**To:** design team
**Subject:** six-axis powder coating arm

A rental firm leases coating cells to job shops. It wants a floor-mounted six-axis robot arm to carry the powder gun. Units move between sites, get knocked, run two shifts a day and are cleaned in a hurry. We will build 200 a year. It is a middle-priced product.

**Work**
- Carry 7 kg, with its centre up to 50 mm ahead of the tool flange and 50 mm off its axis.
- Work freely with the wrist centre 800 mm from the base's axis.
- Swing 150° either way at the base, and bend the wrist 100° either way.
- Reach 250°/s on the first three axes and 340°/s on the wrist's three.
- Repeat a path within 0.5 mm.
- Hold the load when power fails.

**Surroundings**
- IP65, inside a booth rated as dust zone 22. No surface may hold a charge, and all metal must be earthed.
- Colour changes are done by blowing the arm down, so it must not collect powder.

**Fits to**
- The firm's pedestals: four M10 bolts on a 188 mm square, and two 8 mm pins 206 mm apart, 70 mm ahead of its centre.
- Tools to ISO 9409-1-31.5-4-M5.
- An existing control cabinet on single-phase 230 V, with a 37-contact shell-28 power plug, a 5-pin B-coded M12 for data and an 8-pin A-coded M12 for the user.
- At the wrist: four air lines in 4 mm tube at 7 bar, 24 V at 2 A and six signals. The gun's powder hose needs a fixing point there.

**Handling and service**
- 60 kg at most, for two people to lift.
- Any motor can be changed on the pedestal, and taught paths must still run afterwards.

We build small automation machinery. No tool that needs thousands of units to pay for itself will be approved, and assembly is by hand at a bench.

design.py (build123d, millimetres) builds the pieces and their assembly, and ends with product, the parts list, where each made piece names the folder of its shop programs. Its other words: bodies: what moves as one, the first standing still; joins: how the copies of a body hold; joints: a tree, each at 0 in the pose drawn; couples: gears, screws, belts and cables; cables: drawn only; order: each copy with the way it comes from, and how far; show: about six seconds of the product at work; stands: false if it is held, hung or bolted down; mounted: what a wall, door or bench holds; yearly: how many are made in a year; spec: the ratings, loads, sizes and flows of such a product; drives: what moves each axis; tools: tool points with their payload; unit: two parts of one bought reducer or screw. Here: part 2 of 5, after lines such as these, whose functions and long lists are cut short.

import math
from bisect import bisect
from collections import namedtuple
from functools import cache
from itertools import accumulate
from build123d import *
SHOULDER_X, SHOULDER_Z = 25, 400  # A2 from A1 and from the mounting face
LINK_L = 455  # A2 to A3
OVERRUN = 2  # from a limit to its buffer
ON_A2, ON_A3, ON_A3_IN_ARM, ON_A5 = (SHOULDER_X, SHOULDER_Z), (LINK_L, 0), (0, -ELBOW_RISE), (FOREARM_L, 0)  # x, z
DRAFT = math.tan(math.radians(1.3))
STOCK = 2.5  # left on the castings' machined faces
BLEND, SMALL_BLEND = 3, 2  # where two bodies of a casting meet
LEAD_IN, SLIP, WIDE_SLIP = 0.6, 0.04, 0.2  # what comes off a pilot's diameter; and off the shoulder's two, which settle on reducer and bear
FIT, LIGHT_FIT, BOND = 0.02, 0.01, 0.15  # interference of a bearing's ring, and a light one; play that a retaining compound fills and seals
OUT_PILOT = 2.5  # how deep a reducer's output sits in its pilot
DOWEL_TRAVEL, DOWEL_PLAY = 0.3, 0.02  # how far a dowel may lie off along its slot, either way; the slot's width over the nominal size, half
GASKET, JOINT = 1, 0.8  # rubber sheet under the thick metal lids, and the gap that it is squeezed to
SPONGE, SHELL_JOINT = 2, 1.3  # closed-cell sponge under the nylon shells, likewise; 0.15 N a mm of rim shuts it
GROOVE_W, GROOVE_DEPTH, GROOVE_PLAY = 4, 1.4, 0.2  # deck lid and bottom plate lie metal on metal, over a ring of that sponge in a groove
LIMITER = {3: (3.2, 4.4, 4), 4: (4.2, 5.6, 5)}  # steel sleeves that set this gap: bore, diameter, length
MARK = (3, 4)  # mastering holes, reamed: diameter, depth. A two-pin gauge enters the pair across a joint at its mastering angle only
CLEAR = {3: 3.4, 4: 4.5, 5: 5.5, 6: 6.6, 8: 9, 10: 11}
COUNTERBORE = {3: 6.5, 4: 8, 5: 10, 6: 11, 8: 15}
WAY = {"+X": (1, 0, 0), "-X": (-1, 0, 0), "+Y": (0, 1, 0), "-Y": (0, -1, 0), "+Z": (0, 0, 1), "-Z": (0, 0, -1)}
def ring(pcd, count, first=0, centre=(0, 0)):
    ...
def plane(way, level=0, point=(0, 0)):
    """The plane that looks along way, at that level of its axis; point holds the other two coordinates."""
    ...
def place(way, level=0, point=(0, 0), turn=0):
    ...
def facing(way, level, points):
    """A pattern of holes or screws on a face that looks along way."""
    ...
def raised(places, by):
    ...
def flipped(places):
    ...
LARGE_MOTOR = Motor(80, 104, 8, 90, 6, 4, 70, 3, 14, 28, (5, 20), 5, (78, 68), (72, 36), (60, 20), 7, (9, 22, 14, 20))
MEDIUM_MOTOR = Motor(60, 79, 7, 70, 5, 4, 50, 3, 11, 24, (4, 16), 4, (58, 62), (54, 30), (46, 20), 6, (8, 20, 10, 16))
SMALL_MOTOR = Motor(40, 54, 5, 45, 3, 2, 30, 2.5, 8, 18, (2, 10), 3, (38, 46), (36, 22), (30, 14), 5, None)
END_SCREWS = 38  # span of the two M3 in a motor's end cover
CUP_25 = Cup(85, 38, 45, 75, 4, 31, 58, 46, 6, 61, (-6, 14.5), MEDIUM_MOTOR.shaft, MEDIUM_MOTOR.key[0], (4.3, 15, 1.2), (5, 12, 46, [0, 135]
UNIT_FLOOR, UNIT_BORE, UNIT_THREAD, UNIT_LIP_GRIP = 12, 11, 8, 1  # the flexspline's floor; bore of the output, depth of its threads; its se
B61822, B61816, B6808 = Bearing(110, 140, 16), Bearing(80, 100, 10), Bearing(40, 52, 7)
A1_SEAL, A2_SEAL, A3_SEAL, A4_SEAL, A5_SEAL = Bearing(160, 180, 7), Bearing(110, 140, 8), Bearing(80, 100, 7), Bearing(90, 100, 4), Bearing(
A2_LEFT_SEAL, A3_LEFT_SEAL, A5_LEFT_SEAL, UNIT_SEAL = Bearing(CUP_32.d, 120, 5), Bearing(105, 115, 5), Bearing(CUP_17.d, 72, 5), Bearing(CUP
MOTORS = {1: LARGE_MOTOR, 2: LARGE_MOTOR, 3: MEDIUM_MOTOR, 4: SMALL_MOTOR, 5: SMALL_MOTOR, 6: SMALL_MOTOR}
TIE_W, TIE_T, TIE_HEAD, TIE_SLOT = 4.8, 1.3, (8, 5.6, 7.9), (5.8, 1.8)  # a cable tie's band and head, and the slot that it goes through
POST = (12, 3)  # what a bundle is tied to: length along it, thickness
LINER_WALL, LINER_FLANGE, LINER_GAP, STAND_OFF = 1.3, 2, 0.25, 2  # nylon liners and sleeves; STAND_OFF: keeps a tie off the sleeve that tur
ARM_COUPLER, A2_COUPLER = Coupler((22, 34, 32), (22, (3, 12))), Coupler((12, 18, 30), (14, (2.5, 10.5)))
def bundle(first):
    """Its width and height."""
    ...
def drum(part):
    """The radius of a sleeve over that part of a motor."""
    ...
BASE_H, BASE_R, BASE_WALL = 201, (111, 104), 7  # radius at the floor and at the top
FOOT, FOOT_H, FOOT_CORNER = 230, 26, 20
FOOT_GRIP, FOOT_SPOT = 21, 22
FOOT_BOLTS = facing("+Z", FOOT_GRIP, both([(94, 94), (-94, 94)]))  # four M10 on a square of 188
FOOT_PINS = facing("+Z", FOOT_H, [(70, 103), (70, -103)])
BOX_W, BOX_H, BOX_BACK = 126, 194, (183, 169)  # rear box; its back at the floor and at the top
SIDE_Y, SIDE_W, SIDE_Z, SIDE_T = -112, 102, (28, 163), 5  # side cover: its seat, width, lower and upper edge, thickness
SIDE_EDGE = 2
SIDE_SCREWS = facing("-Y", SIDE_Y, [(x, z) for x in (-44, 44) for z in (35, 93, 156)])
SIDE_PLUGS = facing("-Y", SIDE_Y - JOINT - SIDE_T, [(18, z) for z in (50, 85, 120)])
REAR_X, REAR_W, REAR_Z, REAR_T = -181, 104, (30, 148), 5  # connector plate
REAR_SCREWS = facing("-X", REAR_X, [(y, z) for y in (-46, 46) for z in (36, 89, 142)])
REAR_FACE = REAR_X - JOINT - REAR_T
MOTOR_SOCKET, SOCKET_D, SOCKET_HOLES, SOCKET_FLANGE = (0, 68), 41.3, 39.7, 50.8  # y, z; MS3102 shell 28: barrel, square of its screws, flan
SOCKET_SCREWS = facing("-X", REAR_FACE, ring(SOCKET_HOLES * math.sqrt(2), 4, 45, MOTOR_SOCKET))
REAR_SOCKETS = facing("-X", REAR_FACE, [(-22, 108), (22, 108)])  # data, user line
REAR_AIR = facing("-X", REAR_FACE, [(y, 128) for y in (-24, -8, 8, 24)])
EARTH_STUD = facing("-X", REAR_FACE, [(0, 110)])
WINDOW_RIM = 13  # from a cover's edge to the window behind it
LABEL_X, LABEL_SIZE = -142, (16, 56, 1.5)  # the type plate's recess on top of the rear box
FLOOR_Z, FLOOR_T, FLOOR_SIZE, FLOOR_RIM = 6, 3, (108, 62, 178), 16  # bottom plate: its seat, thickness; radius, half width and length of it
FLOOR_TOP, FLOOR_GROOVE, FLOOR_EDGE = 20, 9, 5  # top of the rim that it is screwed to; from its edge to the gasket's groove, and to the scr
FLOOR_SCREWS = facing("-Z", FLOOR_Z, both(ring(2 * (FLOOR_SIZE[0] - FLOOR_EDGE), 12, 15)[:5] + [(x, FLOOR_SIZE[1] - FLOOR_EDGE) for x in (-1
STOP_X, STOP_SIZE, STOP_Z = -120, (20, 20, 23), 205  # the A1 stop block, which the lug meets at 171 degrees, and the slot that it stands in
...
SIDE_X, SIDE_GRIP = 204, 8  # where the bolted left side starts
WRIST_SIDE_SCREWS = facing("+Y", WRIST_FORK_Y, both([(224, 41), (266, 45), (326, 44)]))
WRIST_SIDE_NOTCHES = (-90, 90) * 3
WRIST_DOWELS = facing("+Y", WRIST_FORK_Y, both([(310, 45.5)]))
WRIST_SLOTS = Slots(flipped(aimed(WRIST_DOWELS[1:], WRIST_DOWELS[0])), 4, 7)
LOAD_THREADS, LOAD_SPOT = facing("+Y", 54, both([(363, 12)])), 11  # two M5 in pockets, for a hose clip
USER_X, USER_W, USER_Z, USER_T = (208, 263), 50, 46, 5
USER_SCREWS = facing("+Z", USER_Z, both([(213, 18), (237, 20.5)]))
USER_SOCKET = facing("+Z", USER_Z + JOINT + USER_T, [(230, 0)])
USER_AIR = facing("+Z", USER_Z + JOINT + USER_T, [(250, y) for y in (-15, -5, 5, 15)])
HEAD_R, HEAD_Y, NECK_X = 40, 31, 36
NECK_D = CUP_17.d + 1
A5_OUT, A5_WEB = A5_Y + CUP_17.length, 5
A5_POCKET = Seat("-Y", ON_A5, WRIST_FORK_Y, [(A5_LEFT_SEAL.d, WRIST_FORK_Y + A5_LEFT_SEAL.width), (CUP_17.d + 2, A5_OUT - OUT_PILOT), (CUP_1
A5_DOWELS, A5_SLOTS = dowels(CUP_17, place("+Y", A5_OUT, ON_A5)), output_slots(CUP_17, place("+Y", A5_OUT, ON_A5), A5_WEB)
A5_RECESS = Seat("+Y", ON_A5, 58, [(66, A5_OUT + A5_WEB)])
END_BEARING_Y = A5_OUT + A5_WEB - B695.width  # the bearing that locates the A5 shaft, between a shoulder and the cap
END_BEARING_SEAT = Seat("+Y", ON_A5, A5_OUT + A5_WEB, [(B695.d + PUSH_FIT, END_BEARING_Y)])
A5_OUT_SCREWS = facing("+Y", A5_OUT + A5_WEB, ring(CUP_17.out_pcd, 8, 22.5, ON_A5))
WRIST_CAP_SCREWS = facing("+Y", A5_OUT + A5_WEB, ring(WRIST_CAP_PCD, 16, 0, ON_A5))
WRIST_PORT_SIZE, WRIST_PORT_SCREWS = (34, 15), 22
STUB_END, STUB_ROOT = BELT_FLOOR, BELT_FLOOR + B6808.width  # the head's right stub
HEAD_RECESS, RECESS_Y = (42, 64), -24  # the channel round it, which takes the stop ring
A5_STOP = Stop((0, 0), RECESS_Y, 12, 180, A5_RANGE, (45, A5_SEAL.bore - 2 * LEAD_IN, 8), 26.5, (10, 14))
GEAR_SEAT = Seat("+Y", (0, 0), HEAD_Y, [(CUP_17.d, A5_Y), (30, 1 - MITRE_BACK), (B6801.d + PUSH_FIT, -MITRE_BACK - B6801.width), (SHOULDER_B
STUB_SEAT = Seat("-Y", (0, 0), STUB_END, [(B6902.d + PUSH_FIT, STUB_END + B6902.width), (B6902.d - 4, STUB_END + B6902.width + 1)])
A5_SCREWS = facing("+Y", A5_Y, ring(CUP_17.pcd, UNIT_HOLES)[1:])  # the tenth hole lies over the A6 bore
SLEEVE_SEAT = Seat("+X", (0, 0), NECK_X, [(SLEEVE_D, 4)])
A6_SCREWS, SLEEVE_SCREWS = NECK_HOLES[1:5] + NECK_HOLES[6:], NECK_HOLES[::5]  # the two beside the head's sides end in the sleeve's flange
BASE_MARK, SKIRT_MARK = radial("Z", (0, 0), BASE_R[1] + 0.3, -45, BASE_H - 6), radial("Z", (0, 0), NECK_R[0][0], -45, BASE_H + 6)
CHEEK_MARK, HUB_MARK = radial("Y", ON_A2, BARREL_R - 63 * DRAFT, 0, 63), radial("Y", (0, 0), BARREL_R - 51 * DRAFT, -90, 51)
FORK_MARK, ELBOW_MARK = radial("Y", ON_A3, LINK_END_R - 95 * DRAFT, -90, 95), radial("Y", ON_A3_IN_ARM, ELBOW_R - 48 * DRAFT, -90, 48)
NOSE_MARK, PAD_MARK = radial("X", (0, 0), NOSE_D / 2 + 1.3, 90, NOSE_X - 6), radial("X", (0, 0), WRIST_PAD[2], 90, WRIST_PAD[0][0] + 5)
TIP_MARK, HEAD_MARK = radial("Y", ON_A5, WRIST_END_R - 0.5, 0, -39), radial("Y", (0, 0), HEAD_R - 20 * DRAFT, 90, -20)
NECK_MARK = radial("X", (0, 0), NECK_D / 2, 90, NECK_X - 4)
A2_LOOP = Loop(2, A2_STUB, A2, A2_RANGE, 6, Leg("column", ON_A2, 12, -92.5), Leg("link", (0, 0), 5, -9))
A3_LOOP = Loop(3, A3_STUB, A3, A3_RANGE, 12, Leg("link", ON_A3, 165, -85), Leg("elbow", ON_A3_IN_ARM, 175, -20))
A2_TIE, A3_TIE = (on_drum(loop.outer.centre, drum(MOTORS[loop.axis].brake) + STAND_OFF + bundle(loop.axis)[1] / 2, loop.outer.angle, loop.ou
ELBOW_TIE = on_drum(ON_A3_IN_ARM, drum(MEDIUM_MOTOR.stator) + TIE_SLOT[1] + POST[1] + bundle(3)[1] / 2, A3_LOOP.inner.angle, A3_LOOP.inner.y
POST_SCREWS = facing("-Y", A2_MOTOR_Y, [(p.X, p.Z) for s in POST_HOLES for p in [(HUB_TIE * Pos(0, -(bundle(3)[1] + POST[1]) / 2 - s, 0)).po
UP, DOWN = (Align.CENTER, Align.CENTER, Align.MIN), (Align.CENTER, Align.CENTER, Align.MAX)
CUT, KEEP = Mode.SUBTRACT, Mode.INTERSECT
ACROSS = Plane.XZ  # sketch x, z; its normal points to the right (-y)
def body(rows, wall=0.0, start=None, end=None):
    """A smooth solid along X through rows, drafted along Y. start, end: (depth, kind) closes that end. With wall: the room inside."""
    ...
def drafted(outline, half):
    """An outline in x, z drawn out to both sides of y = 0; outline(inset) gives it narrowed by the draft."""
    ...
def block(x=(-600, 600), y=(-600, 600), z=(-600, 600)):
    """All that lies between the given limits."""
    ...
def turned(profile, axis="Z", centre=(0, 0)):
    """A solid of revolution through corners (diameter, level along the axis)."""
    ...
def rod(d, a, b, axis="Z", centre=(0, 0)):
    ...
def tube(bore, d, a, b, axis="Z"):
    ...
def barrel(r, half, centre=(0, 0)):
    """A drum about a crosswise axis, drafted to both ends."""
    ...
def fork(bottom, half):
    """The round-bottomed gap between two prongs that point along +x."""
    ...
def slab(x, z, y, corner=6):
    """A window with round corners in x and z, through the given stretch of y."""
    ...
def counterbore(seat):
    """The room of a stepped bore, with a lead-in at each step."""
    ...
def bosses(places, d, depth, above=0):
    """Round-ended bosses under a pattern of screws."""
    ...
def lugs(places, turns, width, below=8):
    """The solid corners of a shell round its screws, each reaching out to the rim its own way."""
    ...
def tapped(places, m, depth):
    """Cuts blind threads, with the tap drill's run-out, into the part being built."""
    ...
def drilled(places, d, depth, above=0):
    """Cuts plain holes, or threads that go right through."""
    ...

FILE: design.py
def pinned(places, d, depth, point=0.18):
    """Cuts blind, reamed dowel holes; point: the length of the drill's cone, in diameters."""
    with Locations(places):
        add(turned([(0, 1), (d, 1), (d, -depth), (0, -depth - point * d)]), mode=CUT)


def clocked(slots):
    """Cuts dowels' slots."""
    for at in slots.places:
        with BuildSketch(Plane(at)) as slot:
            SlotCenterToCenter(2 * DOWEL_TRAVEL, slots.d + DOWEL_PLAY)
        extrude(slot.sketch, amount=-slots.depth, mode=CUT)


def marked(*places):
    pinned(places, *MARK, 0.3)


def stop_ends(stop):
    """The angles of the two buffers, which the dog meets just past the ends of the range."""
    beyond = OVERRUN + math.degrees(math.asin((stop.dog[2] + stop.buffer[0]) / 2 / stop.r))
    return stop.angle - stop.span[1] - beyond, stop.angle - stop.span[0] + beyond


def stop_buffers(stop):
    return facing("-Y", stop.face, [ring(2 * stop.r, 1, angle, stop.centre)[0] for angle in stop_ends(stop)])


def stop_arc(stop):
    """The dog's way, which is narrower than the buffers."""
    (first, last), (bore, d, _) = stop_ends(stop), stop.dog
    with BuildSketch(plane("-Y", stop.face, stop.centre)) as way:
        with BuildLine(mode=Mode.PRIVATE) as line:
            CenterArc((0, 0), (bore + d) / 4, first, last - first)
        SlotArc(line.wire(), (d - bore) / 2 + 1.4)
    return way.sketch


def stopped(stop):
    """Cuts that way, and the buffers' holes."""
    extrude(stop_arc(stop), amount=-stop.depth, mode=CUT)
    pinned(stop_buffers(stop), *stop.buffer)


def beside_dog(stop, centre):
    """What is milled off a stop ring's end, so that only its dog stands."""
    with BuildSketch(plane("-Y", stop.face - 0.5, centre)) as waste:
        Circle(stop.dog[1] / 2 + 1)
        Rectangle(stop.dog[1], stop.dog[2], stop.angle, align=(Align.MIN, Align.CENTER), mode=CUT)
    return waste.sketch


def coupler_screws(coupler, at=Location()):
    """The two screws through a socket's foot, on the face that it lies on."""
    side, along = coupler.screws
    return [at * place("-X", coupler.size[0] / 2, (-side, z)) for z in along]


def stub_screws(stub):
    return facing("-Y", stub.face + stub.t, ring(stub.pcd, stub.count, 0, stub.centre))


def jack_threads(stub):
    return facing("-Y", stub.face, ring(stub.pcd, 2, stub.jack, stub.centre))


def sleeved(places, m):
    """Cuts the seats of a shell's steel sleeves."""
    drilled(places, LIMITER[m][1] + BOND, 0, LIMITER[m][2])


def sunk(places, m, grip, pocket=None):
    """Cuts screw holes whose heads lie in pockets, grip above the places."""
    d = pocket or COUNTERBORE[m]
    with Locations(places):
        add(turned([(0, -3), (CLEAR[m], -3), (CLEAR[m], grip), (d, grip), (d, grip + 45), (0, grip + 45)]), mode=CUT)


def notched(places, turns, m, grip, width):
    """Cuts screw holes whose heads lie in pockets that open to the rim, each turned its own way."""
    for at, turn in zip(places, turns):
        with BuildSketch(Plane(at * Pos(0, 0, grip) * Rot(0, 0, turn))) as pocket:
            SlotCenterPoint((12, 0), (0, 0), width)
        extrude(pocket.sketch, amount=45, mode=CUT)
    drilled(places, CLEAR[m], 0, grip)


def countersunk(places, m):
    """Cuts holes for ISO 10642 screws whose heads are flush with the places."""
    d = 2.24 * m + 0.2
    with Locations(places):
        add(turned([(0, 1), (d, 1), (d, 0), (CLEAR[m], (CLEAR[m] - d) / 2), (CLEAR[m], -10), (0, -10)]), mode=CUT)


def slotted(places, m, travel, turn=0):
    """Cuts slots through a plate, in which screws slide either way."""
    for at in places:
        with BuildSketch(Plane(at)) as slot:
            SlotCenterToCenter(2 * travel, CLEAR[m], rotation=turn)
        extrude(slot.sketch, amount=10, both=True, mode=CUT)


def ends(at, span):
    """The two screws of an oval plate or a saddle."""
    return [at * Pos(side * span / 2, 0, 0) for side in (1, -1)]


def largest(part):
    return max(part.solids(), key=lambda s: s.volume)


# ================================================================ base
def keyhole(inset=0):
    """Outline of the bottom plate."""
    r, half, tail = (v - inset for v in FLOOR_SIZE)
    with BuildSketch() as outline:
        Circle(r)
        Rectangle(tail, 2 * half, align=(Align.MAX, Align.CENTER))
        fillet([v for v in outline.vertices() if v.X < 0], 9)
    return outline.sketch


def floor_groove(play=0):
    """The groove of the bottom gasket, or with a play the gasket."""
    return place("-Z", FLOOR_Z) * (keyhole(FLOOR_GROOVE + play) - keyhole(FLOOR_GROOVE + GROOVE_W - play))


def label_recess():
    with BuildSketch(plane("+Z", BOX_H, (LABEL_X, 0))) as outline:
        RectangleRounded(*LABEL_SIZE[:2], 3.2)
    return outline.sketch


def rear_box(wall, bottom):
    with BuildPart() as box:
        for z, back, wider in zip((bottom, BOX_H - wall), BOX_BACK, (9, 0)):
            with BuildSketch(Plane.XY.offset(z)):
                with Locations((wall - back, 0)):
                    RectangleRounded(back - 50, BOX_W + wider - 2 * wall, 8, align=(Align.MIN, Align.CENTER))
        loft()
        fillet(box.faces().sort_by(Axis.Z)[-1].edges(), 5)
    return box.part


def pad(x, y, z, corner=5):
    """A drafted upright pad; x and y hold at its top."""
    with BuildPart() as boss:
        with BuildSketch(Plane.XY.offset(z[1])):
            with Locations((sum(x) / 2, sum(y) / 2)):
                RectangleRounded(x[1] - x[0], y[1] - y[0], corner)
        extrude(amount=z[0] - z[1], taper=-1.2)
        fillet(boss.faces().sort_by(Axis.Z)[-1].edges(), 2)
    return boss.part


@cache
def base_blank():
    boss = TRACK_BORE + 2 * STOCK
    with BuildPart() as blank:
        with BuildSketch(Plane.XY.offset(-STOCK)):
            Rectangle(FOOT, FOOT)
            chamfer(vertices(), FOOT_CORNER)
            fillet(vertices(), 10)
        extrude(amount=FOOT_H + STOCK, taper=2)
        add(turned([(0, 0), (2 * BASE_R[0], 0), (2 * BASE_R[1], BASE_H + STOCK), (boss + 1, BASE_H + STOCK), (boss, A1_Z + STOCK), (0, A1_Z + STOCK)]))
        fillet([e for e in blank.edges().filter_by(GeomType.CIRCLE) if abs(e.center().Z - FOOT_H) < 0.1 and e.radius > 100], 3)
        for box in (rear_box(0, -STOCK), pad((-SIDE_W / 2, SIDE_W / 2), (SIDE_Y - STOCK, -70), (-STOCK, SIDE_Z[1] + 1), 3)):
            add(box)
            fillet([e for e in blank.edges(Select.NEW) if e.center().Z > 2 * FOOT_H], BLEND)
        add(pad((REAR_X - STOCK, -150), (-REAR_W / 2 - 1, REAR_W / 2 + 1), (-STOCK, REAR_Z[1] + 2), 3))
        add(pad((STOP_X - 11, STOP_X + 11), (-18, 18), (BOX_H - 4, STOP_TOP + STOP_STOCK), 3))
    return blank.part


@cache
def base_room():
    low, high = (2 * (r - BASE_WALL) for r in BASE_R)
    with BuildPart() as room:
        add(turned([(0, FLOOR_TOP), (low - 2, FLOOR_TOP), (high, BASE_H - 10), (0, BASE_H - 10)]))
        fillet(room.edges().filter_by(GeomType.CIRCLE), 5)
        add(rear_box(BASE_WALL, FLOOR_TOP - 1))
        extrude(Pos(0, 0, -STOCK) * keyhole(FLOOR_RIM), amount=FOOT_H)
        add(bosses(A1_POSTS + BASE_EARTH, POST_D, 60, STOCK), mode=CUT)
        add(bosses(STOP_SCREW, 20, 26), mode=CUT)
    return room.part


def window(way, level, width, span, inset=0):
    """Outline of an upright cover on the base, or with an inset the window behind it."""
    with BuildSketch(plane(way, level, (0, sum(span) / 2))) as outline:
        RectangleRounded(width - 2 * inset, span[1] - span[0] - 2 * inset, 9 if inset else 5)
    return outline.sketch


def make_base():
    with BuildPart() as base:
        add(base_blank())
        add(base_room(), mode=CUT)
        add([block(z=(-9, 0)), block(x=(-200, REAR_X)), block(x=(-60, 60), y=(-130, SIDE_Y))], mode=CUT)
        extrude(keyhole(-0.5), amount=FLOOR_Z, mode=CUT)
        extrude(floor_groove(), amount=-GROOVE_DEPTH, mode=CUT)
        extrude(label_recess(), amount=-LABEL_SIZE[2], mode=CUT)
        extrude(window("-Y", SIDE_Y, SIDE_W, SIDE_Z, WINDOW_RIM), amount=-26, mode=CUT)
        extrude(window("-X", REAR_X, REAR_W, REAR_Z, WINDOW_RIM), amount=-20, mode=CUT)
        boss = TRACK_BORE - BOND
        add(turned([(0, A1_Z), (boss - 2 * LEAD_IN, A1_Z), (boss, A1_Z - LEAD_IN), (boss, BASE_H), (213, BASE_H), (213, 220), (0, 220)]), mode=CUT)
        add(counterbore(A1_SEAT), mode=CUT)
        add(block((STOP_X - 13, STOP_X + 13), z=(STOP_TOP, 220)), mode=CUT)
        add(block((STOP_X - 13, STOP_X + 13), (-STOP_SIZE[1] / 2 - 0.05, STOP_SIZE[1] / 2 + 0.05), (STOP_Z, 220)), mode=CUT)
        drilled(A1_POSTS + BASE_EARTH, POST_D + 4, 0, STOCK + 1)
        sunk(raised(FOOT_BOLTS, -FOOT_GRIP), 10, FOOT_GRIP, FOOT_SPOT)
        drilled(FOOT_PINS, 8, FOOT_H)
        drilled(A1_SCREWS, 5, A1_Z - BASE_H + 10)
        tapped(A1_POSTS, 6, 14)
        tapped(BASE_EARTH, 5, 10)
        tapped(STOP_SCREW, 8, 18)
        tapped(FLOOR_SCREWS, 4, 8.5)
        tapped(SIDE_SCREWS + REAR_SCREWS, 4, 7.5)
        marked(BASE_MARK)
    return base.part


# ================================================================ column
def neck_outline(inset, bottom):
    front, back = [(x - inset, z) for x, z in NECK_FRONT], [(x + inset, z) for x, z in NECK_BACK]
    with BuildLine() as line:
        Spline(front)
        Polyline(front[-1], (front[-1][0] - 20, SHOULDER_Z - 2), back[-1])
        Spline(back[::-1])
        Polyline(back[0], (back[0][0], bottom), (front[0][0], bottom), front[0])
    return line.wire()


@cache
def column_neck(wall=0):
    radii = [(r - wall, z) for r, z in NECK_R]
    with BuildPart() as neck:
        with BuildSketch(Plane.YZ):
            with BuildLine():
                Spline(radii, tangents=[(0, 1), (0, 1)])
                Polyline(radii[-1], (0, SHOULDER_Z), (0, COLUMN_Z - 20), (radii[0][0], COLUMN_Z - 20), radii[0])
            make_face()
        revolve(axis=Axis.Z)
        add(drafted(lambda inset: neck_outline(inset + wall, COLUMN_Z - 2 * STOCK + inset), 120), mode=KEEP)
        rising = [e for e in neck.edges() if e.bounding_box().min.Z > COLUMN_Z and e.bounding_box().size.Z > 15]
        fillet([e for e in rising if abs(e.center().Y) > 20], NECK_EDGE - wall)
    return neck.part


@cache
def column_skin(wall=0):
    with BuildPart() as skin:
        add(barrel(BARREL_R - wall, BARREL_Y - wall, ON_A2))
        fillet(skin.faces().filter_by(Axis.Y).edges(), BARREL_EDGE - wall)
        add(column_neck(wall))
    return skin.part


@cache
def column_blank():
    with BuildPart() as lug:
        add(drafted(lambda inset: Wire.make_polygon(LUG).offset_2d(-inset - 0.01), LUG_W / 2))
        fillet([e for e in lug.edges() if e.bounding_box().size.Y > 1 or abs(e.center().Y) > 1], 4)
    with BuildPart() as blank:
        add(column_skin())
        with BuildSketch(Plane.YZ):  # the cover's place
            Polygon((COVER_Y - STOCK, COVER_Z + STOCK), (COVER_Y - STOCK, 500), (-130, 500), (-130, COVER_Z + 1), align=None)
        extrude(amount=150, both=True, mode=CUT)
        add(lug.part)
        with BuildSketch(Plane(COLUMN_PORT).offset(STOCK)):
            SlotOverall(PORT_SIZE[0] + 1, PORT_SIZE[1])
        extrude(amount=-12, taper=-5)
    return blank.part


def cheek_gap(wall=0):
    """As cast, with stock on the deck and its slope; with a wall, what lies round it."""
    across, floor = (-CHEEK_Y - wall, CHEEK_Y + wall), -wall if wall else DECK_STOCK
    return block((-90, 130), across, (DECK_Z + floor, 500)) + DECK_SLOPE * block(SLOPE_SPAN, across, (floor, 30))


@cache
def column_room():
    with BuildPart() as room:
        add(column_neck(COLUMN_WALL))
        add(block(y=(COVER_Y + 8, 92), z=(COLUMN_FLOOR + STOCK, 340)), mode=KEEP)
        add([cheek_gap(COLUMN_WALL + 3), rod(2 * BARREL_R - 8, -120, 120, "Y", ON_A2), rod(LID_D + 3, DECK_Z - HATCH_RIM, DECK_Z)], mode=CUT)
        add(bosses([at for at in COVER_SCREWS if at.position.Z < DECK_Z], 12, 17), mode=CUT)
        add([slab(*CABLE_WINDOW, (COVER_Y - STOCK, -CHEEK_Y - COLUMN_WALL)), rod(HATCH_D, DECK_Z - 20, DECK_Z + 5)])
    return room.part


def port_pocket(at, size=PORT_SIZE):
    with BuildPart() as pocket:
        with BuildSketch(Plane(at)):
            SlotOverall(size[0] + 2, size[1] + 1)
        extrude(amount=12)
    return pocket.part


def deck_groove(play=0):
    """The gasket's groove under the deck lid, or with a play the gasket."""
    with BuildSketch(plane("-Z", DECK_Z)) as outline:
        Circle(DECK_GROOVE / 2 - play)
        Circle(DECK_GROOVE / 2 - GROOVE_W + play, mode=CUT)
    return outline.sketch


def make_column():
    with BuildPart() as column:
        add(column_blank())
        add([cheek_gap(), column_room()], mode=CUT)
        add(block(y=(-DECK_HALF, DECK_HALF), z=(DECK_Z, DECK_Z + 5)), mode=CUT)
        add(DECK_SLOPE * block(SLOPE_SPAN, (-DECK_HALF, DECK_HALF), (0, 5)), mode=CUT)
        add([block(z=(150, COLUMN_Z)), block(y=(-130, COVER_Y), z=(COVER_Z, 500))], mode=CUT)
        add([counterbore(s) for s in (SKIRT_SEAT, LEFT_CHEEK_SEAT, RIGHT_CHEEK_SEAT)], mode=CUT)
        add([rod(FLOOR_SPOT, COLUMN_FLOOR, COLUMN_FLOOR + 6), port_pocket(COLUMN_PORT)], mode=CUT)
        drilled(COLUMN_SCREWS, WASHER_SPOT, 0, STOCK + 1)
        drilled(COLUMN_SCREWS, CLEAR[5], COLUMN_FLOOR - A1_OUT)
        drilled(A1_TUBE_SCREWS, 3, COLUMN_FLOOR - A1_OUT)
        drilled(A2_BUFFERS["Front"] + A2_BUFFERS["Rear"], 6, COLUMN_WALL + 3)
        drilled(stub_screws(A2_STUB), A2_STUB.screw, -CHEEK_Y - COVER_Y - A2_STUB.t)
        clocked(A1_SLOTS)
        marked(SKIRT_MARK, CHEEK_MARK)
        tapped(DRIVE_SCREWS, 4, 12)
        tapped(COLUMN_EARTH, 5, 10)
        tapped(COVER_SCREWS + DECK_SCREWS, 4, 8.5)
        tapped(ends(COLUMN_PORT, PORT_SCREWS) + ends(COLUMN_CLAMP, CLAMP_SCREWS) + coupler_screws(A2_COUPLER, A2_JOIN), 3, 6)
    return column.part


@cache
def make_shoulder_cover():
    with BuildPart() as room:
        add(column_skin(COVER_WALL))
        add(block(y=(-130, COVER_Y + 5), z=(COVER_Z + COVER_WALL + 0.3, 500)), mode=KEEP)
        add(lugs(COVER_SCREWS, COVER_NOTCHES, 12.5), mode=CUT)
    with BuildPart() as cover:
        add(column_skin())
        add(block(y=(-130, COVER_Y - SHELL_JOINT), z=(COVER_Z + 0.3, 500)), mode=KEEP)
        add(room.part, mode=CUT)
        notched(COVER_SCREWS, COVER_NOTCHES, 4, LIMITER[4][2], 8.5)
        sleeved(COVER_SCREWS, 4)
    return largest(cover.part)


# ================================================================ link arm
def link_outline(inset):
    r = LINK_END_R - inset
    front = [(x, z + inset) for x, z in LINK_FRONT] + [(LINK_L, -r)]
    back = [(x, z - inset) for x, z in LINK_BACK] + [(LINK_L, r)]
    with BuildLine() as line:
        Spline(front, tangents=[(1, 0.6), (1, 0)])
        ThreePointArc(front[-1], (LINK_L + r, 0), back[-1])
        Spline(back[::-1], tangents=[(-1, 0), (-1, 0.26)])
        Line(back[0], front[0])
    return line.wire()

@cache
def link_skin(wall=0):
    side = [(x, y - wall) for x, y in LINK_SIDE + [(LINK_FLAT_X, LINK_Y)]]
    with BuildPart() as skin:
        with BuildSketch():
            with BuildLine():
                Spline(side, tangents=[(1, 0), (1, 0)])
                Polyline(side[-1], (LINK_L + 80, side[-1][1]), (LINK_L + 80, 0))
                Line((0, 0), side[0])
                mirror(about=Plane.XZ)
            make_face()
        extrude(amount=100, both=True)
        add(drafted(lambda inset: link_outline(inset + wall), 110), mode=KEEP)
        sides = [e for e in skin.edges() if min(abs(v.Y) for v in e.vertices()) > 40]
        fillet([e for e in sides if e.bounding_box().size.X > 1], LINK_EDGE - wall / 3)
    return skin.part


def fork_beads():
    with BuildPart() as beads:
        add(barrel(BEAD_R + CHEEK_Y * DRAFT, BEAD_Y, ON_A3))
        fillet(beads.faces().filter_by(Axis.Y).edges(), 2)
    return beads.part


@cache
def link_blank():
    with BuildPart() as blank:
        add([link_skin(), fork_beads()])
        with BuildSketch():  # the right prong's place
            Polygon((PRONG_X + STOCK, PRONG_Y - STOCK), (600, PRONG_Y - STOCK), (600, -130), (PRONG_X - 1, -130), align=None)
        extrude(amount=100, both=True, mode=CUT)
        add(barrel(BARREL_R, HUB_Y + STOCK))
        fillet(blank.edges(Select.NEW).filter_by(GeomType.BSPLINE), SMALL_BLEND)
    return blank.part


@cache
def link_room():
    with BuildPart() as hub:
        add(rod(2 * BARREL_R - 18, A2_BEARING_Y + 7, A2_MOTOR_Y - STOCK, "Y"))
        fillet(hub.edges().filter_by(GeomType.CIRCLE), 4)
    with BuildPart() as room:
        add(link_skin(LINK_WALL))
        add([fork(FORK_X - LINK_WALL, CHEEK_Y + LINK_WALL), rod(2 * BARREL_R - 4, -70, 70, "Y"), rod(2 * LINK_END_R - 16, 0, 120, "Y", ON_A3)], mode=CUT)
        add([block(x=(PRONG_X - 10, 600), y=(-130, PRONG_Y + 8)), block(x=(LINK_PORT.position.X - 10, 600))], mode=CUT)
        add(bosses(PRONG_BOLTS, 22, 27) + bosses(PRONG_SCREWS + PRONG_DOWELS, 17, 21), mode=CUT)
        add([hub.part, slab(*HUB_WINDOW, (A2_BEARING_Y + 9, A2_MOTOR_Y - 5)), slab(*PRONG_WINDOW, (PRONG_Y - STOCK, -30))])
    return largest(room.part)


def make_link_arm():
    with BuildPart() as link:
        add(link_blank())
        add([fork(FORK_X, CHEEK_Y), link_room()], mode=CUT)
        add([rod(2 * BARREL_R + 4, side * HUB_Y, side * 65, "Y") for side in (1, -1)], mode=CUT)
        add([block(x=(PRONG_X, 600), y=(-130, PRONG_Y)), block(x=(FORK_X + 26, 600), y=(-130, -40))], mode=CUT)
        add([counterbore(s) for s in (A2_REDUCER_SEAT, A2_BEARING_SEAT, A3_POCKET, A3_RECESS)], mode=CUT)
        add([rod(A2_MOTOR_SEAT, A2_MOTOR_Y - 5.5, A2_MOTOR_Y, "Y"), port_pocket(LINK_PORT)], mode=CUT)
        drilled(A2_SCREWS, 5, A2_Y - A2_MOTOR_Y)
        drilled(A2_MOTOR_HOLES, 6, A2_Y - A2_MOTOR_Y)
        drilled(A3_OUT_SCREWS, CLEAR[6], A3_WEB)
        clocked(A3_SLOTS)
        drilled([A3_PLUG], 20, A3_WEB)
        stopped(A3_STOP)
        marked(HUB_MARK, FORK_MARK)
        tapped(POST_SCREWS, 4, 7)
        tapped(PRONG_BOLTS, 8, 14)
        tapped(PRONG_SCREWS, 6, 14)
        pinned(PRONG_DOWELS, 6, 10)
        tapped(ELBOW_CAP_SCREWS + ends(LINK_PORT, PORT_SCREWS), 3, 7)
    return link.part


@cache
def prong_blank():
    with BuildPart() as blank:
        add([link_skin(), fork_beads()])
        with BuildSketch():
            Polygon((PRONG_X - STOCK, PRONG_Y + STOCK), (600, PRONG_Y + STOCK), (600, LID_Y - STOCK), (LID_X + STOCK, LID_Y - STOCK), (LID_X + 1, -130), (PRONG_X, -130), align=None)
        extrude(amount=100, both=True, mode=KEEP)
    return blank.part


@cache
def prong_room():
    with BuildPart() as room:
        add(link_skin(LINK_WALL))
        add(block(x=(PRONG_WINDOW[0][0] + 4, 600), y=(-130, PRONG_Y - 8)), mode=KEEP)
        extrude(ACROSS.offset(90) * Face(link_outline(LINK_WALL + 2.5)) & block(x=(LID_X + 9, 600)), amount=20, dir=(0, -1, 0))
        add([fork(FORK_X - LINK_WALL, CHEEK_Y + LINK_WALL), block((LID_X - 8, LID_X + 7), (-130, LID_Y + 6))], mode=CUT)
        add(bosses(flipped(PRONG_BOLTS), BOLT_NOTCH + 10, 70) + bosses(LID_SCREWS, 10, 45, 20), mode=CUT)
        add(rod(2 * LINK_END_R - 8, A3_STUB.face + A3_STUB.t - STOCK, -CHEEK_Y, "Y", ON_A3), mode=CUT)
        add(bosses(coupler_screws(ARM_COUPLER, ARM_JOIN), 10, 8, 1), mode=CUT)
        add(slab(*PRONG_WINDOW, (PRONG_Y - 11, PRONG_Y + STOCK)))
    return largest(room.part)


def notch(at, grip, width):
    """The pocket of a prong's screw, open to the nearer edge."""
    x, z = at.position.X, at.position.Z
    with BuildPart() as pocket:
        with BuildSketch(plane("-Y", PRONG_Y - grip, (x, z + math.copysign(12, z)))):
            SlotCenterToCenter(24, width, rotation=90)
        extrude(amount=45)
    return pocket.part


def make_link_prong():
    with BuildPart() as prong:
        add(prong_blank())
        add(fork(FORK_X, CHEEK_Y), mode=CUT)
        add([block(y=(PRONG_Y, 0)), block(x=(0, PRONG_X + 0.2)), block(x=(LID_X, 600), y=(-130, LID_Y))], mode=CUT)
        add([prong_room(), counterbore(A3_STUB_SEAT)], mode=CUT)
        add([notch(at, BOLT_GRIP, BOLT_NOTCH) for at in PRONG_BOLTS] + [notch(at, SCREW_GRIP, SCREW_NOTCH) for at in PRONG_SCREWS], mode=CUT)
        drilled(flipped(PRONG_BOLTS), CLEAR[8], BOLT_GRIP)
        drilled(flipped(PRONG_SCREWS), CLEAR[6], SCREW_GRIP)
        drilled(stub_screws(A3_STUB), A3_STUB.screw, -CHEEK_Y - A3_STUB.face - A3_STUB.t)
        pinned(flipped(PRONG_DOWELS[:1]), PRONG_SLOTS.d, PRONG_SLOTS.depth)
        clocked(PRONG_SLOTS)
        drilled(coupler_screws(ARM_COUPLER, ARM_JOIN), 12, 0, 2)
        tapped(LID_SCREWS, 3, 7)
        tapped(coupler_screws(ARM_COUPLER, ARM_JOIN), 3, 6)
    return prong.part


def lid_outline(inset=0):
    return (ACROSS.offset(-LID_Y) * Face(link_outline(-LID_Y * DRAFT + inset)) & block(x=(LID_X + 0.4 + inset, 600))).face()


def make_prong_lid():
    with BuildPart() as lid:
        extrude(Pos(0, -JOINT, 0) * lid_outline(), amount=PRONG_LID_T, dir=(0, -1, 0))
        fillet([e for e in lid.faces().sort_by(Axis.Y)[0].edges() if e.geom_type != GeomType.LINE], LID_EDGE)
        notched(LID_SCREWS, LID_NOTCHES, 3, JOINT + LID_GRIP, LID_NOTCH)
    return lid.part


# ================================================================ elbow
@cache
def elbow_skin(wall=0):
    return body(ELBOW_ROWS, wall, start=(ELBOW_TAIL, "barrel"))


@cache
def elbow_blank():
    with BuildPart() as blank:
        add(elbow_skin())
        add(barrel(ELBOW_R, HUB_Y + STOCK, ON_A3_IN_ARM))
    return blank.part


def hood_place(stock=0):
    return block(x=(-100, HOOD_X - stock), z=(HOOD_Z + stock, 100))


@cache
def elbow_room():
    with BuildPart() as room:
        add(elbow_skin(ELBOW_WALL))
        add(block(x=(-100, HOOD_X - 3)), mode=KEEP)
        add([rod(CUP_25.d + 12, A3_MOTOR_Y - STOCK, 70, "Y", ON_A3_IN_ARM), rod(B61816.d + 12, -70, A3_BEARING_Y + 6, "Y", ON_A3_IN_ARM)], mode=CUT)
        add(rod(A3_LEFT_SEAL.bore + 6, A3_Y - 1, 70, "Y", ON_A3_IN_ARM), mode=CUT)
        add(bosses(HOOD_SCREWS, 13, 13, 30), mode=CUT)
        add(block((75, 108), (14, 70), (LEDGE_Z - 11, LEDGE_Z + STOCK)), mode=CUT)
    return largest(room.part)


def ledge_seat():
    return block((68, A4_MOTOR_X + 4), (8, BRACKET_FOOT[2] + SLIDE + 1), (LEDGE_Z, HOOD_Z + 1))


def make_elbow_housing():
    with BuildPart() as elbow:
        add(elbow_blank())
        add(elbow_room(), mode=CUT)
        add([hood_place(), block(x=(NOSE_X, 200)), block(y=(HUB_Y, 70)), block(y=(-70, -HUB_Y)), ledge_seat()], mode=CUT)
        add([counterbore(s) for s in (A3_RING_SEAT, A3_REDUCER_SEAT, A3_BEARING_SEAT, A4_SEAT)], mode=CUT)
        add(rod(MEDIUM_MOTOR.corners + 4, A3_MOTOR_Y - 5, A3_MOTOR_Y, "Y", ON_A3_IN_ARM), mode=CUT)
        drilled(A3_SCREWS, 4, A3_Y - A3_MOTOR_Y + STOCK)
        drilled(A3_MOTOR_HOLES, 5, A3_Y - A3_MOTOR_Y)
        drilled(LEDGE_SCREWS, 4, 11)
        tapped(A4_SCREWS + RING_SCREWS, 3, 8)
        tapped(HOOD_SCREWS, 3, 7)
        pinned(RING_DOWELS, RING_DOWEL[0], RING_DOWEL[1] / 2 + 1)
        pinned(GUIDE_PINS, GUIDE_PIN[0], GUIDE_PIN[1] - GUIDE_OUT + 1)
        marked(ELBOW_MARK, NOSE_MARK)
    return elbow.part


@cache
def make_elbow_cover():
    with BuildPart() as room:
        add(elbow_skin(HOOD_WALL))
        add(block(x=(-100, HOOD_X - HOOD_WALL - 0.3), z=(HOOD_Z - 3, 100)), mode=KEEP)
        add(lugs(HOOD_SCREWS, HOOD_LUGS, 10), mode=CUT)
    with BuildPart() as cover:
        add(elbow_skin())
        add(block(x=(-100, HOOD_X - 0.3), z=(HOOD_Z + SHELL_JOINT + HOOD_LAND, 100)), mode=KEEP)
        extrude(cover.faces().sort_by(Axis.Z)[0], amount=HOOD_LAND)
        add(pad(HOOD_PAD[0], (-HOOD_PAD[1] / 2, HOOD_PAD[1] / 2), (HOOD_Z + 10, HOOD_PAD[2]), 3))
        add(room.part, mode=CUT)
        sunk(HOOD_SCREWS, 3, LIMITER[3][2])
        sleeved(HOOD_SCREWS, 3)
    return largest(cover.part)


# ================================================================ wrist
@cache
def wrist_skin(wall=0):
    return body(WRIST_ROWS, wall, end=(WRIST_END_R, "barrel"))


def wrist_pad():
    (rear, front), width, top = WRIST_PAD
    with BuildPart() as boss:
        add(drafted(lambda inset: Wire.make_polygon([(rear + inset, top - 6), (front - inset, top - 6), (front - inset, top - inset), (rear + inset, top - inset)]), width / 2))
        fillet([e for e in boss.edges() if e.center().Z > top - 5 and abs(e.center().Y) > 1], 1.5)
    return boss.part


def belt_cover_place(stock=0):
    return block(x=(BELT_COVER_X + stock, 500), y=(-80, BELT_COVER_Y - stock))


def wrist_side_place(stock=0):
    return block(x=(SIDE_X + stock, 500), y=(WRIST_FORK_Y + stock, 80))


def wrist_gap():
    """The fork as cast: the right prong's inner face keeps its stock."""
    return fork(WRIST_FORK_X, WRIST_FORK_Y) - block(x=(WRIST_FORK_X + 18, 900), y=(-80, STOCK - WRIST_FORK_Y))


@cache
def wrist_room():
    with BuildPart() as room:
        add(wrist_skin(WRIST_WALL))
        add(block(x=(WRIST_WEB + STOCK, WRIST_FORK_X - 6)), mode=KEEP)
        add([block(x=(BELT_COVER_X - 6, 500), y=(-80, MOTOR_FACE + 8)), block((USER_X[0] - 2, USER_X[1] + 2), (-28, 28), (USER_Z - 8, 80))], mode=CUT)
        add([block(x=(SIDE_X - 5, SIDE_X + 5), y=(WRIST_FORK_Y - 3.5, 80))], mode=CUT)
        add(lugs(WRIST_SIDE_SCREWS, WRIST_SIDE_NOTCHES, 12, 15) + lugs(WRIST_DOWELS, WRIST_SIDE_NOTCHES, 12, 15), mode=CUT)
    return largest(room.part)


def motor_window():
    return slab((MOTOR_X - 23, MOTOR_X + 23), (-MOTOR_Z - 20.5, MOTOR_Z + 20.5), (BELT_COVER_Y - 4, MOTOR_FACE + 10), 5.5)


def motor_pocket():
    with BuildPart() as pocket:
        add(slab((BELT_COVER_X + 4, MOTOR_X + 36), (-41.5, 41.5), (BELT_COVER_Y - 4, MOTOR_FACE), 5.5))
    return pocket.part


def belt_pocket():
    with BuildPart() as pocket:
        with BuildSketch(plane("-Y", BELT_FLOOR)):
            with Locations((MOTOR_X + 30, 0)):
                Circle(36)
            with Locations(ON_A5):
                Circle(28)
            make_hull()
            with Locations((MOTOR_X, 0)):
                Rectangle(30, 100, mode=CUT)
        extrude(amount=8)
    return pocket.part


def user_outline(level, inset=0):
    with BuildSketch(plane("+Z", level, (sum(USER_X) / 2, 0))) as outline:
        RectangleRounded(USER_X[1] - USER_X[0] - 2 * inset, USER_W - 2 * inset, 5.5)
    return outline.sketch


def user_window(level):
    """A T-shaped opening under the socket and the row of air fittings."""
    with BuildSketch(Plane.XY.offset(level)) as outline:
        with Locations((USER_SOCKET[0].position.X + 5, 0)):
            RectangleRounded(30, 22, 5.5)
        with Locations((USER_AIR[0].position.X, 0)):
            RectangleRounded(13, 40, 5.5)
    return outline.sketch


def make_wrist_body():
    with BuildPart() as wrist:
        add([wrist_skin(), wrist_pad()])
        add(wrist_room(), mode=CUT)
        add([belt_cover_place(), wrist_side_place(), block(x=(100, WRIST_X)), wrist_gap()], mode=CUT)
        add([block(x=(WRIST_FORK_X + 18, 500), y=(-WRIST_FORK_Y, 80)), rod(ACCESS_D, WRIST_FORK_X - 10, WRIST_FORK_X + 30, "X")], mode=CUT)
        add([motor_window(), motor_pocket(), belt_pocket(), counterbore(A5_RING_SEAT), counterbore(WRIST_SEAT)], mode=CUT)
        add(tube(A4_GROOVE, A4_SEAL.bore + BOND / 2, WRIST_X, A4_TRACK[1], "X"), mode=CUT)
        drilled(A5_RING_SCREWS + flipped(raised(BELT_COVER_SCREWS[-1:], BELT_COVER_Y + WRIST_FORK_Y)), 3, -WRIST_FORK_Y - BELT_COVER_Y)
        drilled(WEB_SPOTS, SPOT_D, 0, STOCK + 1)
        extrude(user_outline(USER_Z, -0.5), amount=8, mode=CUT)
        extrude(user_window(USER_Z), amount=-10, mode=CUT)
        drilled(WRIST_SCREWS, CLEAR[4], WRIST_WEB - A4_OUT)
        drilled(A4_TUBE_SCREWS, 3, WRIST_WEB - A4_OUT)
        drilled(PLATE_SCREWS, 3, 8)
        tapped(USER_SCREWS, 3, 8)
        tapped(BELT_COVER_SCREWS[:-1], 3, 7)
        tapped(WRIST_SIDE_SCREWS, 4, 9)
        pinned(WRIST_DOWELS, 4, 7)
        clocked(A4_SLOTS)
        marked(PAD_MARK, TIP_MARK)
    return wrist.part


def make_wrist_side():
    with BuildPart() as side:
        add(wrist_skin())
        add(block(x=(SIDE_X + 0.2, 500), y=(WRIST_FORK_Y, 80)), mode=KEEP)
        add(wrist_room(), mode=CUT)
        add([counterbore(s) for s in (A5_POCKET, A5_RECESS, END_BEARING_SEAT)], mode=CUT)
        notched(WRIST_SIDE_SCREWS, WRIST_SIDE_NOTCHES, 4, SIDE_GRIP, COUNTERBORE[4])
        pinned(flipped(WRIST_DOWELS[:1]), WRIST_SLOTS.d, WRIST_SLOTS.depth)
        clocked(WRIST_SLOTS)
        drilled([place("+Y", END_BEARING_Y, ON_A5)], UNIT_BORE, END_BEARING_Y - A5_OUT)
        drilled(A5_OUT_SCREWS, CLEAR[5], A5_WEB)
        clocked(A5_SLOTS)
        drilled(WRIST_CAP_SCREWS, 3, A5_WEB + OUT_PILOT)
        drilled(LOAD_THREADS, LOAD_SPOT, 0, 9)
        tapped(LOAD_THREADS, 5, 10)
    return side.part


@cache
def make_wrist_cover():
    with BuildPart() as room:
        add(wrist_skin(HOOD_WALL))
        add(block(x=(BELT_COVER_X + HOOD_WALL + 0.3, 500), y=(-80, BELT_COVER_Y + 3)), mode=KEEP)
        add(lugs(BELT_COVER_SCREWS, BELT_COVER_NOTCHES, 11), mode=CUT)
    with BuildPart() as cover:
        add(wrist_skin())
        add(block(x=(BELT_COVER_X + 0.3, 500), y=(-80, BELT_COVER_Y - SHELL_JOINT)), mode=KEEP)
        add(room.part, mode=CUT)
        notched(BELT_COVER_SCREWS, BELT_COVER_NOTCHES, 3, LIMITER[3][2], 7)
        sleeved(BELT_COVER_SCREWS, 3)
    return largest(cover.part)


@cache
def head_blank():
    stub = HEAD_RECESS[0] + 2 * STOCK
    with BuildPart() as blank:
        add(barrel(HEAD_R, HEAD_Y + STOCK))
        add(turned([(0, 10), (NECK_D - 10, 10), (NECK_D, 24), (NECK_D, NECK_X + 2 * STOCK), (0, NECK_X + 2 * STOCK)], "X"))
        fillet(blank.edges(Select.NEW).filter_by(GeomType.BSPLINE), SMALL_BLEND)
        add(turned([(0, 0), (stub + 2, 0), (stub, STUB_END - STOCK), (0, STUB_END - STOCK)], "Y"))
    return blank.part


def make_head():
    d, (neck, channel), seal = B6808.bore + FIT, HEAD_RECESS, A5_SEAL.width - HEAD_Y
    with BuildPart() as head:
        add(head_blank())
        add([block(y=(HEAD_Y, 60)), block(x=(NECK_X, 60))], mode=CUT)
        stub = [(0, STUB_END), (d - 2 * LEAD_IN, STUB_END), (d, STUB_END + LEAD_IN), (d, STUB_ROOT), (neck, STUB_ROOT), (neck, RECESS_Y), (channel, RECESS_Y)]
        seat = [(channel, seal), (A5_SEAL.d, seal), (A5_SEAL.d, LEAD_IN - HEAD_Y), (A5_SEAL.d + 2 * LEAD_IN, -HEAD_Y)]
        add(turned(stub + seat + [(100, -HEAD_Y), (100, -60), (0, -60)], "Y"), mode=CUT)
        add([counterbore(s) for s in (GEAR_SEAT, STUB_SEAT, SLEEVE_SEAT)], mode=CUT)
        stopped(A5_STOP)
        tapped(A5_SCREWS, 3, 10.5)
        tapped(A6_SCREWS, 3, 5.5)
        marked(HEAD_MARK, NECK_MARK)
    return head.part


# ================================================================ plates, lids and gaskets
def plate(outline, gap, thickness):
    """Adds a plate to the part being built; gap lies between it and the seat that its outline is drawn on."""
    face = outline.face()
    extrude(Pos(face.normal_at() * gap) * face, amount=thickness)


def gasket(outline, opening, screws, m):
    with BuildPart() as seal:
        plate(outline, 0, GASKET)
        extrude(opening, amount=2 * GASKET, both=True, mode=CUT)
        drilled(screws, CLEAR[m], 1, 2 * GASKET)
    return seal.part


def cover_gasket(cover, way):
    """The sponge gasket that follows a shell's rim; way points from the seat to the shell."""
    rim = min(cover.faces().filter_by(Axis((0, 0, 0), WAY[way])), key=lambda f: f.center().dot(Vector(WAY[way])))
    with BuildPart() as seal:
        extrude(Pos(Vector(WAY[way]) * -SHELL_JOINT) * rim, amount=SPONGE, dir=WAY[way])
    return seal.part


def disc(d, way, level, centre=(0, 0)):
    return plane(way, level, centre) * Face(Wire.make_circle(d / 2))


def ring_gasket(outline):
    """A ring of sponge that stands on the floor of its groove."""
    with BuildPart() as seal:
        plate(outline, -GROOVE_DEPTH, SPONGE)
    return seal.part


def make_bottom_plate():
    with BuildPart() as bottom:
        plate(place("-Z", FLOOR_Z) * keyhole(), 0, FLOOR_T)
        drilled(FLOOR_SCREWS, CLEAR[4], 0, FLOOR_T)
        drilled(BOARD_POSTS, *STANDOFF)
    return bottom.part


def make_bottom_gasket():
    return ring_gasket(floor_groove(GROOVE_PLAY))

def make_side_cover():
    with BuildPart() as cover:
        plate(window("-Y", SIDE_Y, SIDE_W, SIDE_Z), JOINT, SIDE_T)
        fillet(cover.faces().sort_by(Axis.Y)[0].edges(), SIDE_EDGE)
        drilled(SIDE_SCREWS, CLEAR[4], 0, JOINT + SIDE_T)
        drilled(SIDE_PLUGS, 20, SIDE_T)
    return cover.part


def make_side_gasket():
    return gasket(*(window("-Y", SIDE_Y, SIDE_W, SIDE_Z, inset) for inset in (0, WINDOW_RIM)), SIDE_SCREWS, 4)


def make_connector_plate():
    with BuildPart() as rear:
        plate(window("-X", REAR_X, REAR_W, REAR_Z), JOINT, REAR_T)
        drilled(REAR_SCREWS, CLEAR[4], 0, JOINT + REAR_T)
        for places, d in (([place("-X", REAR_FACE, MOTOR_SOCKET)], SOCKET_D + 0.7), (SOCKET_SCREWS, 3), (REAR_SOCKETS, 16), (REAR_AIR + EARTH_STUD, 5)):
            drilled(places, d, REAR_T)
    return rear.part


def make_connector_gasket():
    return gasket(*(window("-X", REAR_X, REAR_W, REAR_Z, inset) for inset in (0, WINDOW_RIM)), REAR_SCREWS, 4)


def make_deck_lid():
    with BuildPart() as lid:
        plate(disc(LID_D, "+Z", DECK_Z), 0, LID_T)
        extrude(deck_groove(), amount=-GROOVE_DEPTH, mode=CUT)
        drilled(DECK_SCREWS, CLEAR[4], 0, LID_T)
    return lid.part


def make_deck_gasket():
    return ring_gasket(deck_groove(GROOVE_PLAY))


def make_shoulder_gasket():
    return cover_gasket(make_shoulder_cover(), "-Y")


def make_prong_gasket():
    with BuildPart() as seal:
        extrude(lid_outline(), amount=GASKET, dir=(0, -1, 0))
        extrude(lid_outline(12), amount=GASKET, dir=(0, -1, 0), mode=CUT)
        drilled(LID_SCREWS, CLEAR[3], 0, GASKET)
    return seal.part


def make_elbow_gasket():
    return cover_gasket(make_elbow_cover(), "+Z")


def make_wrist_gasket():
    return cover_gasket(make_wrist_cover(), "-Y")


def make_user_plate():
    with BuildPart() as top:
        plate(user_outline(USER_Z), JOINT, USER_T)
        drilled(USER_SCREWS, CLEAR[3], 0, JOINT + USER_T)
        drilled(USER_SOCKET, 16, USER_T)
        drilled(USER_AIR, 5, USER_T)
    return top.part


def make_user_gasket():
    return gasket(user_outline(USER_Z), user_window(USER_Z), USER_SCREWS, 3)


def make_shoulder_cap():
    with BuildPart() as cap:
        plate(disc(CAP_D, "+Y", CAP_Y, ON_A2), 0, CAP_T)
        countersunk(raised(CAP_SCREWS, CAP_T), 4)
    return cap.part


def make_elbow_cap():
    with BuildPart() as cap:
        plate(disc(ELBOW_CAP_D, "+Y", LINK_Y - ELBOW_CAP_T, ON_A3), 0, ELBOW_CAP_T)
        countersunk(raised(ELBOW_CAP_SCREWS, ELBOW_CAP_T), 3)
    return cap.part


def make_port_plate():
    with BuildPart() as port:
        with BuildSketch():
            SlotOverall(*PORT_SIZE)
        extrude(amount=PORT_T)
        drilled(ends(Location(), PORT_SCREWS), CLEAR[3], 0, PORT_T)
    return port.part


def make_wrist_port_plate():
    with BuildPart() as port:
        with BuildSketch():
            Ellipse(*(size / 2 for size in WRIST_PORT_SIZE))
        extrude(amount=PORT_T)
        drilled(ends(Location(), WRIST_PORT_SCREWS), CLEAR[3], 0, PORT_T)
    return port.part


def make_stop_block():
    with BuildPart() as stop:
        with BuildSketch(Plane(STOP_SCREW[0])):
            RectangleRounded(*STOP_SIZE[:2], 1.5)
        extrude(amount=STOP_SIZE[2])
        sunk(STOP_SCREW, 8, STOP_GRIP, 14)
    return stop.part


def board(size, holes):
    with BuildPart() as bare:
        Box(*size, BOARD_T, align=UP)
        drilled(facing("+Z", BOARD_T, holes), 3.2, BOARD_T)
    return bare.part


def make_feedback_board():
    return board(BOARD_SIZE, BOARD_HOLES)


def make_memory_board():
    return board(MEMORY_SIZE, MEMORY_HOLES)


# ================================================================ motor mounts
def motor_holes(motor, at=Location(), count=None):
    """The screw holes in a motor's face."""
    return [at * Pos(*p) for p in ring(motor.pcd, count or motor.holes, 45)]


def make_a1_motor_plate():
    x, side = A1_MOTOR_AT[0], LARGE_MOTOR.square + 4
    with BuildPart() as mount:
        with BuildSketch(plane("+Z", A1_PLATE_Z - A1_PLATE_T)):
            with Locations(A1_MOTOR_AT):
                RectangleRounded(side, side, 8)
            for post in A1_POSTS:
                end = Vector(post.position.X, post.position.Y)
                root = Vector(x, 0) + (end - Vector(x, 0)).normalized() * 38
                SlotCenterPoint((root + end) / 2, end, 24)
            post, saddle = (Vector(at.position.X, at.position.Y) for at in (A1_POSTS[0], BASE_CLAMP))
            SlotCenterPoint((post + saddle) / 2, saddle, 22)  # the arm that carries the lower saddle
            with Locations(saddle):
                SlotCenterToCenter(CLAMP_SCREWS, 14, rotation=90)
            with Locations(A1_MOTOR_AT):
                Circle(LARGE_MOTOR.pilot / 2 + 0.1, mode=CUT)
        extrude(amount=A1_PLATE_T)
        slotted(A1_POSTS, 6, SLIDE)
        drilled(motor_holes(LARGE_MOTOR, A1_MOTOR), LARGE_MOTOR.screw, 0, A1_PLATE_T)
        drilled(ends(BASE_CLAMP, CLAMP_SCREWS), 3, A1_PLATE_T)
    return mount.part


def make_harness_clamp():
    width, height, length = CLAMP_SIZE
    with BuildPart() as clamp:
        with BuildSketch(Plane.XZ):
            RectangleRounded(width + 2 * CLAMP_WALL, 2 * (height + CLAMP_WALL), 2 * CLAMP_WALL)
            Rectangle(CLAMP_SCREWS + 8, 2 * CLAMP_FOOT)
            Rectangle(width, 2 * height, mode=CUT)
            split(bisect_by=Plane.XZ, keep=Keep.BOTTOM)
        extrude(amount=length / 2, both=True)
        drilled(ends(Location(), CLAMP_SCREWS), CLEAR[3], 0, CLAMP_FOOT)
    return clamp.part


def guide_groove():
    half = GUIDE_PIN[0] / 2 + LIGHT_FIT
    return block((GUIDE_X - half, GUIDE_X + half), (BRACKET_FOOT[1] - 3, BRACKET_FOOT[2] + 3), (LEDGE_Z, LEDGE_Z + SHIM_T + GUIDE_OUT + 0.2))


def make_a4_motor_bracket():
    (end, left, right, t), sole = BRACKET_FOOT, LEDGE_Z + SHIM_T
    with BuildPart() as bracket:
        with BuildSketch(plane("+X", A4_MOTOR_X)):
            with Locations(A4_MOTOR_AT):
                Circle(SMALL_MOTOR.pilot / 2 + 4)
            with Locations(ring(SMALL_MOTOR.pcd, 2, 45, A4_MOTOR_AT)):
                Circle(4.5)
            with Locations(((left + right) / 2, sole + t / 2)):
                Rectangle(right - left, t)
            make_hull()
            with Locations(A4_MOTOR_AT):
                Circle(SMALL_MOTOR.pilot / 2 + SLIP, mode=CUT)
        extrude(amount=BRACKET_T)
        add(block((end, A4_MOTOR_X), (left, right), (sole, sole + t)))
        add(guide_groove(), mode=CUT)
        slotted(raised(LEDGE_SCREWS, SHIM_T), 4, SLIDE, 90)
        drilled(motor_holes(SMALL_MOTOR, A4_MOTOR), SMALL_MOTOR.screw, 0, BRACKET_T)
    return bracket.part


def make_a4_shim():
    """Its slots are open, so that it slides in under the loosened foot."""
    end, left, right, _ = BRACKET_FOOT
    with BuildPart() as shim:
        add(block((end, A4_MOTOR_X - 4), (left, right), (LEDGE_Z, LEDGE_Z + SHIM_T)))
        slotted([at * Pos(0, 8, 0) for at in LEDGE_SCREWS + GUIDE_PINS[:1]], 4, 8, 90)
    return shim.part


def make_wrist_motor_plate():
    rear, front, half = PLATE_SIZE
    with BuildPart() as mount:
        with BuildSketch():
            with Locations(((rear + front) / 2, 0)):
                RectangleRounded(front - rear, 2 * half, 6)
            Circle(SMALL_MOTOR.pilot / 2 + 0.1, mode=CUT)
        extrude(amount=PLATE_T)
        slotted([Pos(x - 2 * (x < 0), z) for x, z in PLATE_SLOTS if x < 0], 3, SLIDE + 2)  # open to the rear edge
        slotted([Pos(x, z) for x, z in PLATE_SLOTS if x > 0], 3, SLIDE)
        drilled(motor_holes(SMALL_MOTOR, count=4), SMALL_MOTOR.screw, 0, PLATE_T)
    return mount.part


# ================================================================ harness guides
def tie_post(at, first, side, reach):
    """The post that a bundle is tied to, on that side of it; reach: from the bundle's middle to the post's root."""
    (width, height), (length, t) = bundle(first), POST
    way, y = math.copysign(1, reach), sorted((side * height / 2, side * (height / 2 + t)))
    with BuildPart() as post:
        add(block(sorted((-way * width / 2, reach)), y, (-length / 2, length / 2)))
        fillet(post.edges().filter_by(Axis.X), 1)
        add(block(sorted((way * width / 2, way * (width / 2 + TIE_SLOT[1]))), z=(-TIE_SLOT[0] / 2, TIE_SLOT[0] / 2)), mode=CUT)
    return at * post.part


def liner(loop, tie):
    """Lines a stub's bore, covers its screws, and carries the post of the outer leg."""
    stub = loop.stub
    d, top = stub.bore - 2 * LINER_GAP, stub.face - LINER_FLANGE
    bore, (length, t) = d - 2 * LINER_WALL, POST
    with BuildPart() as lining:
        add(turned([(bore, stub.tip), (d, stub.tip), (d, stub.face), (stub.flange, stub.face), (stub.flange, top), (bore, top)], "Y", stub.centre))
        fillet([e for e in lining.edges().filter_by(GeomType.CIRCLE) if abs(e.radius - bore / 2) < 0.01], 1)
        root = loop.outer.y - stub.face
        add(tie * block((root, root + LINER_FLANGE), (0, bundle(loop.axis)[1] / 2 + t), (-length / 2, length / 2)))
        add(tie_post(tie, loop.axis, 1, root))
        countersunk(raised(jack_threads(stub), LINER_FLANGE), 3)
    return lining.part


def make_a2_liner():
    with BuildPart() as lining:
        add(liner(A2_LOOP, A2_TIE))
        drilled(COVER_SCREWS, 14, 0, LINER_FLANGE)  # clears the cover's lugs
    return lining.part


def make_a3_liner():
    return liner(A3_LOOP, A3_TIE)


def end_screws(motor):
    return flipped(ends(Pos(0, 0, motor_levels(motor)[2]), END_SCREWS))


def sleeve(loop, seat):
    """The drum over a motor whose face lies at seat. It is screwed to the end cover, and notched for the plug."""
    motor, (shoulder, _, end) = MOTORS[loop.axis], motor_levels(MOTORS[loop.axis])
    front, back = (leg.y + side * (bundle(loop.axis)[0] / 2 + 1.5) - seat for leg, side in ((loop.inner, 1), (loop.outer, -1)))
    (large, wide), (small, narrow) = ((2 * drum(part), 2 * (drum(part) - LINER_WALL)) for part in (motor.stator, motor.brake))
    with BuildPart() as cup:
        add(turned([(wide, front), (large, front), (large, shoulder - 1), (small, shoulder - 4), (small, back), (narrow, back), (narrow, end - LINER_FLANGE),
                    (0, end - LINER_FLANGE), (0, end), (narrow, end), (narrow, shoulder - 3.3), (wide, shoulder - 0.3)]))
        _, long, socket, plug = motor.box
        add(block((-large, 0), (-(socket + plug) / 2 - 2, (socket + plug) / 2 + 2), (-motor.flange - long - 2, 0)), mode=CUT)
        drilled(end_screws(motor), CLEAR[3], 0, LINER_FLANGE)
    return cup.part


def make_a2_sleeve():
    return sleeve(A2_LOOP, A2_MOTOR_Y)


def make_a3_sleeve():
    """With the bridge that the inner leg is tied to."""
    (width, height), (length, t) = bundle(3), POST
    with BuildPart() as bridge:
        add(block((-width / 2, width / 2), (-height / 2 - t - TIE_SLOT[1] - 1, -height / 2), (-length / 2, length / 2)))
        add(block(y=(-height, -height / 2 - t), z=(-TIE_SLOT[0] / 2, TIE_SLOT[0] / 2)), mode=CUT)
    with BuildPart() as cup:
        add([sleeve(A3_LOOP, A3_MOTOR_Y), A3_MOTOR.inverse() * ELBOW_TIE * bridge.part])
    return cup.part
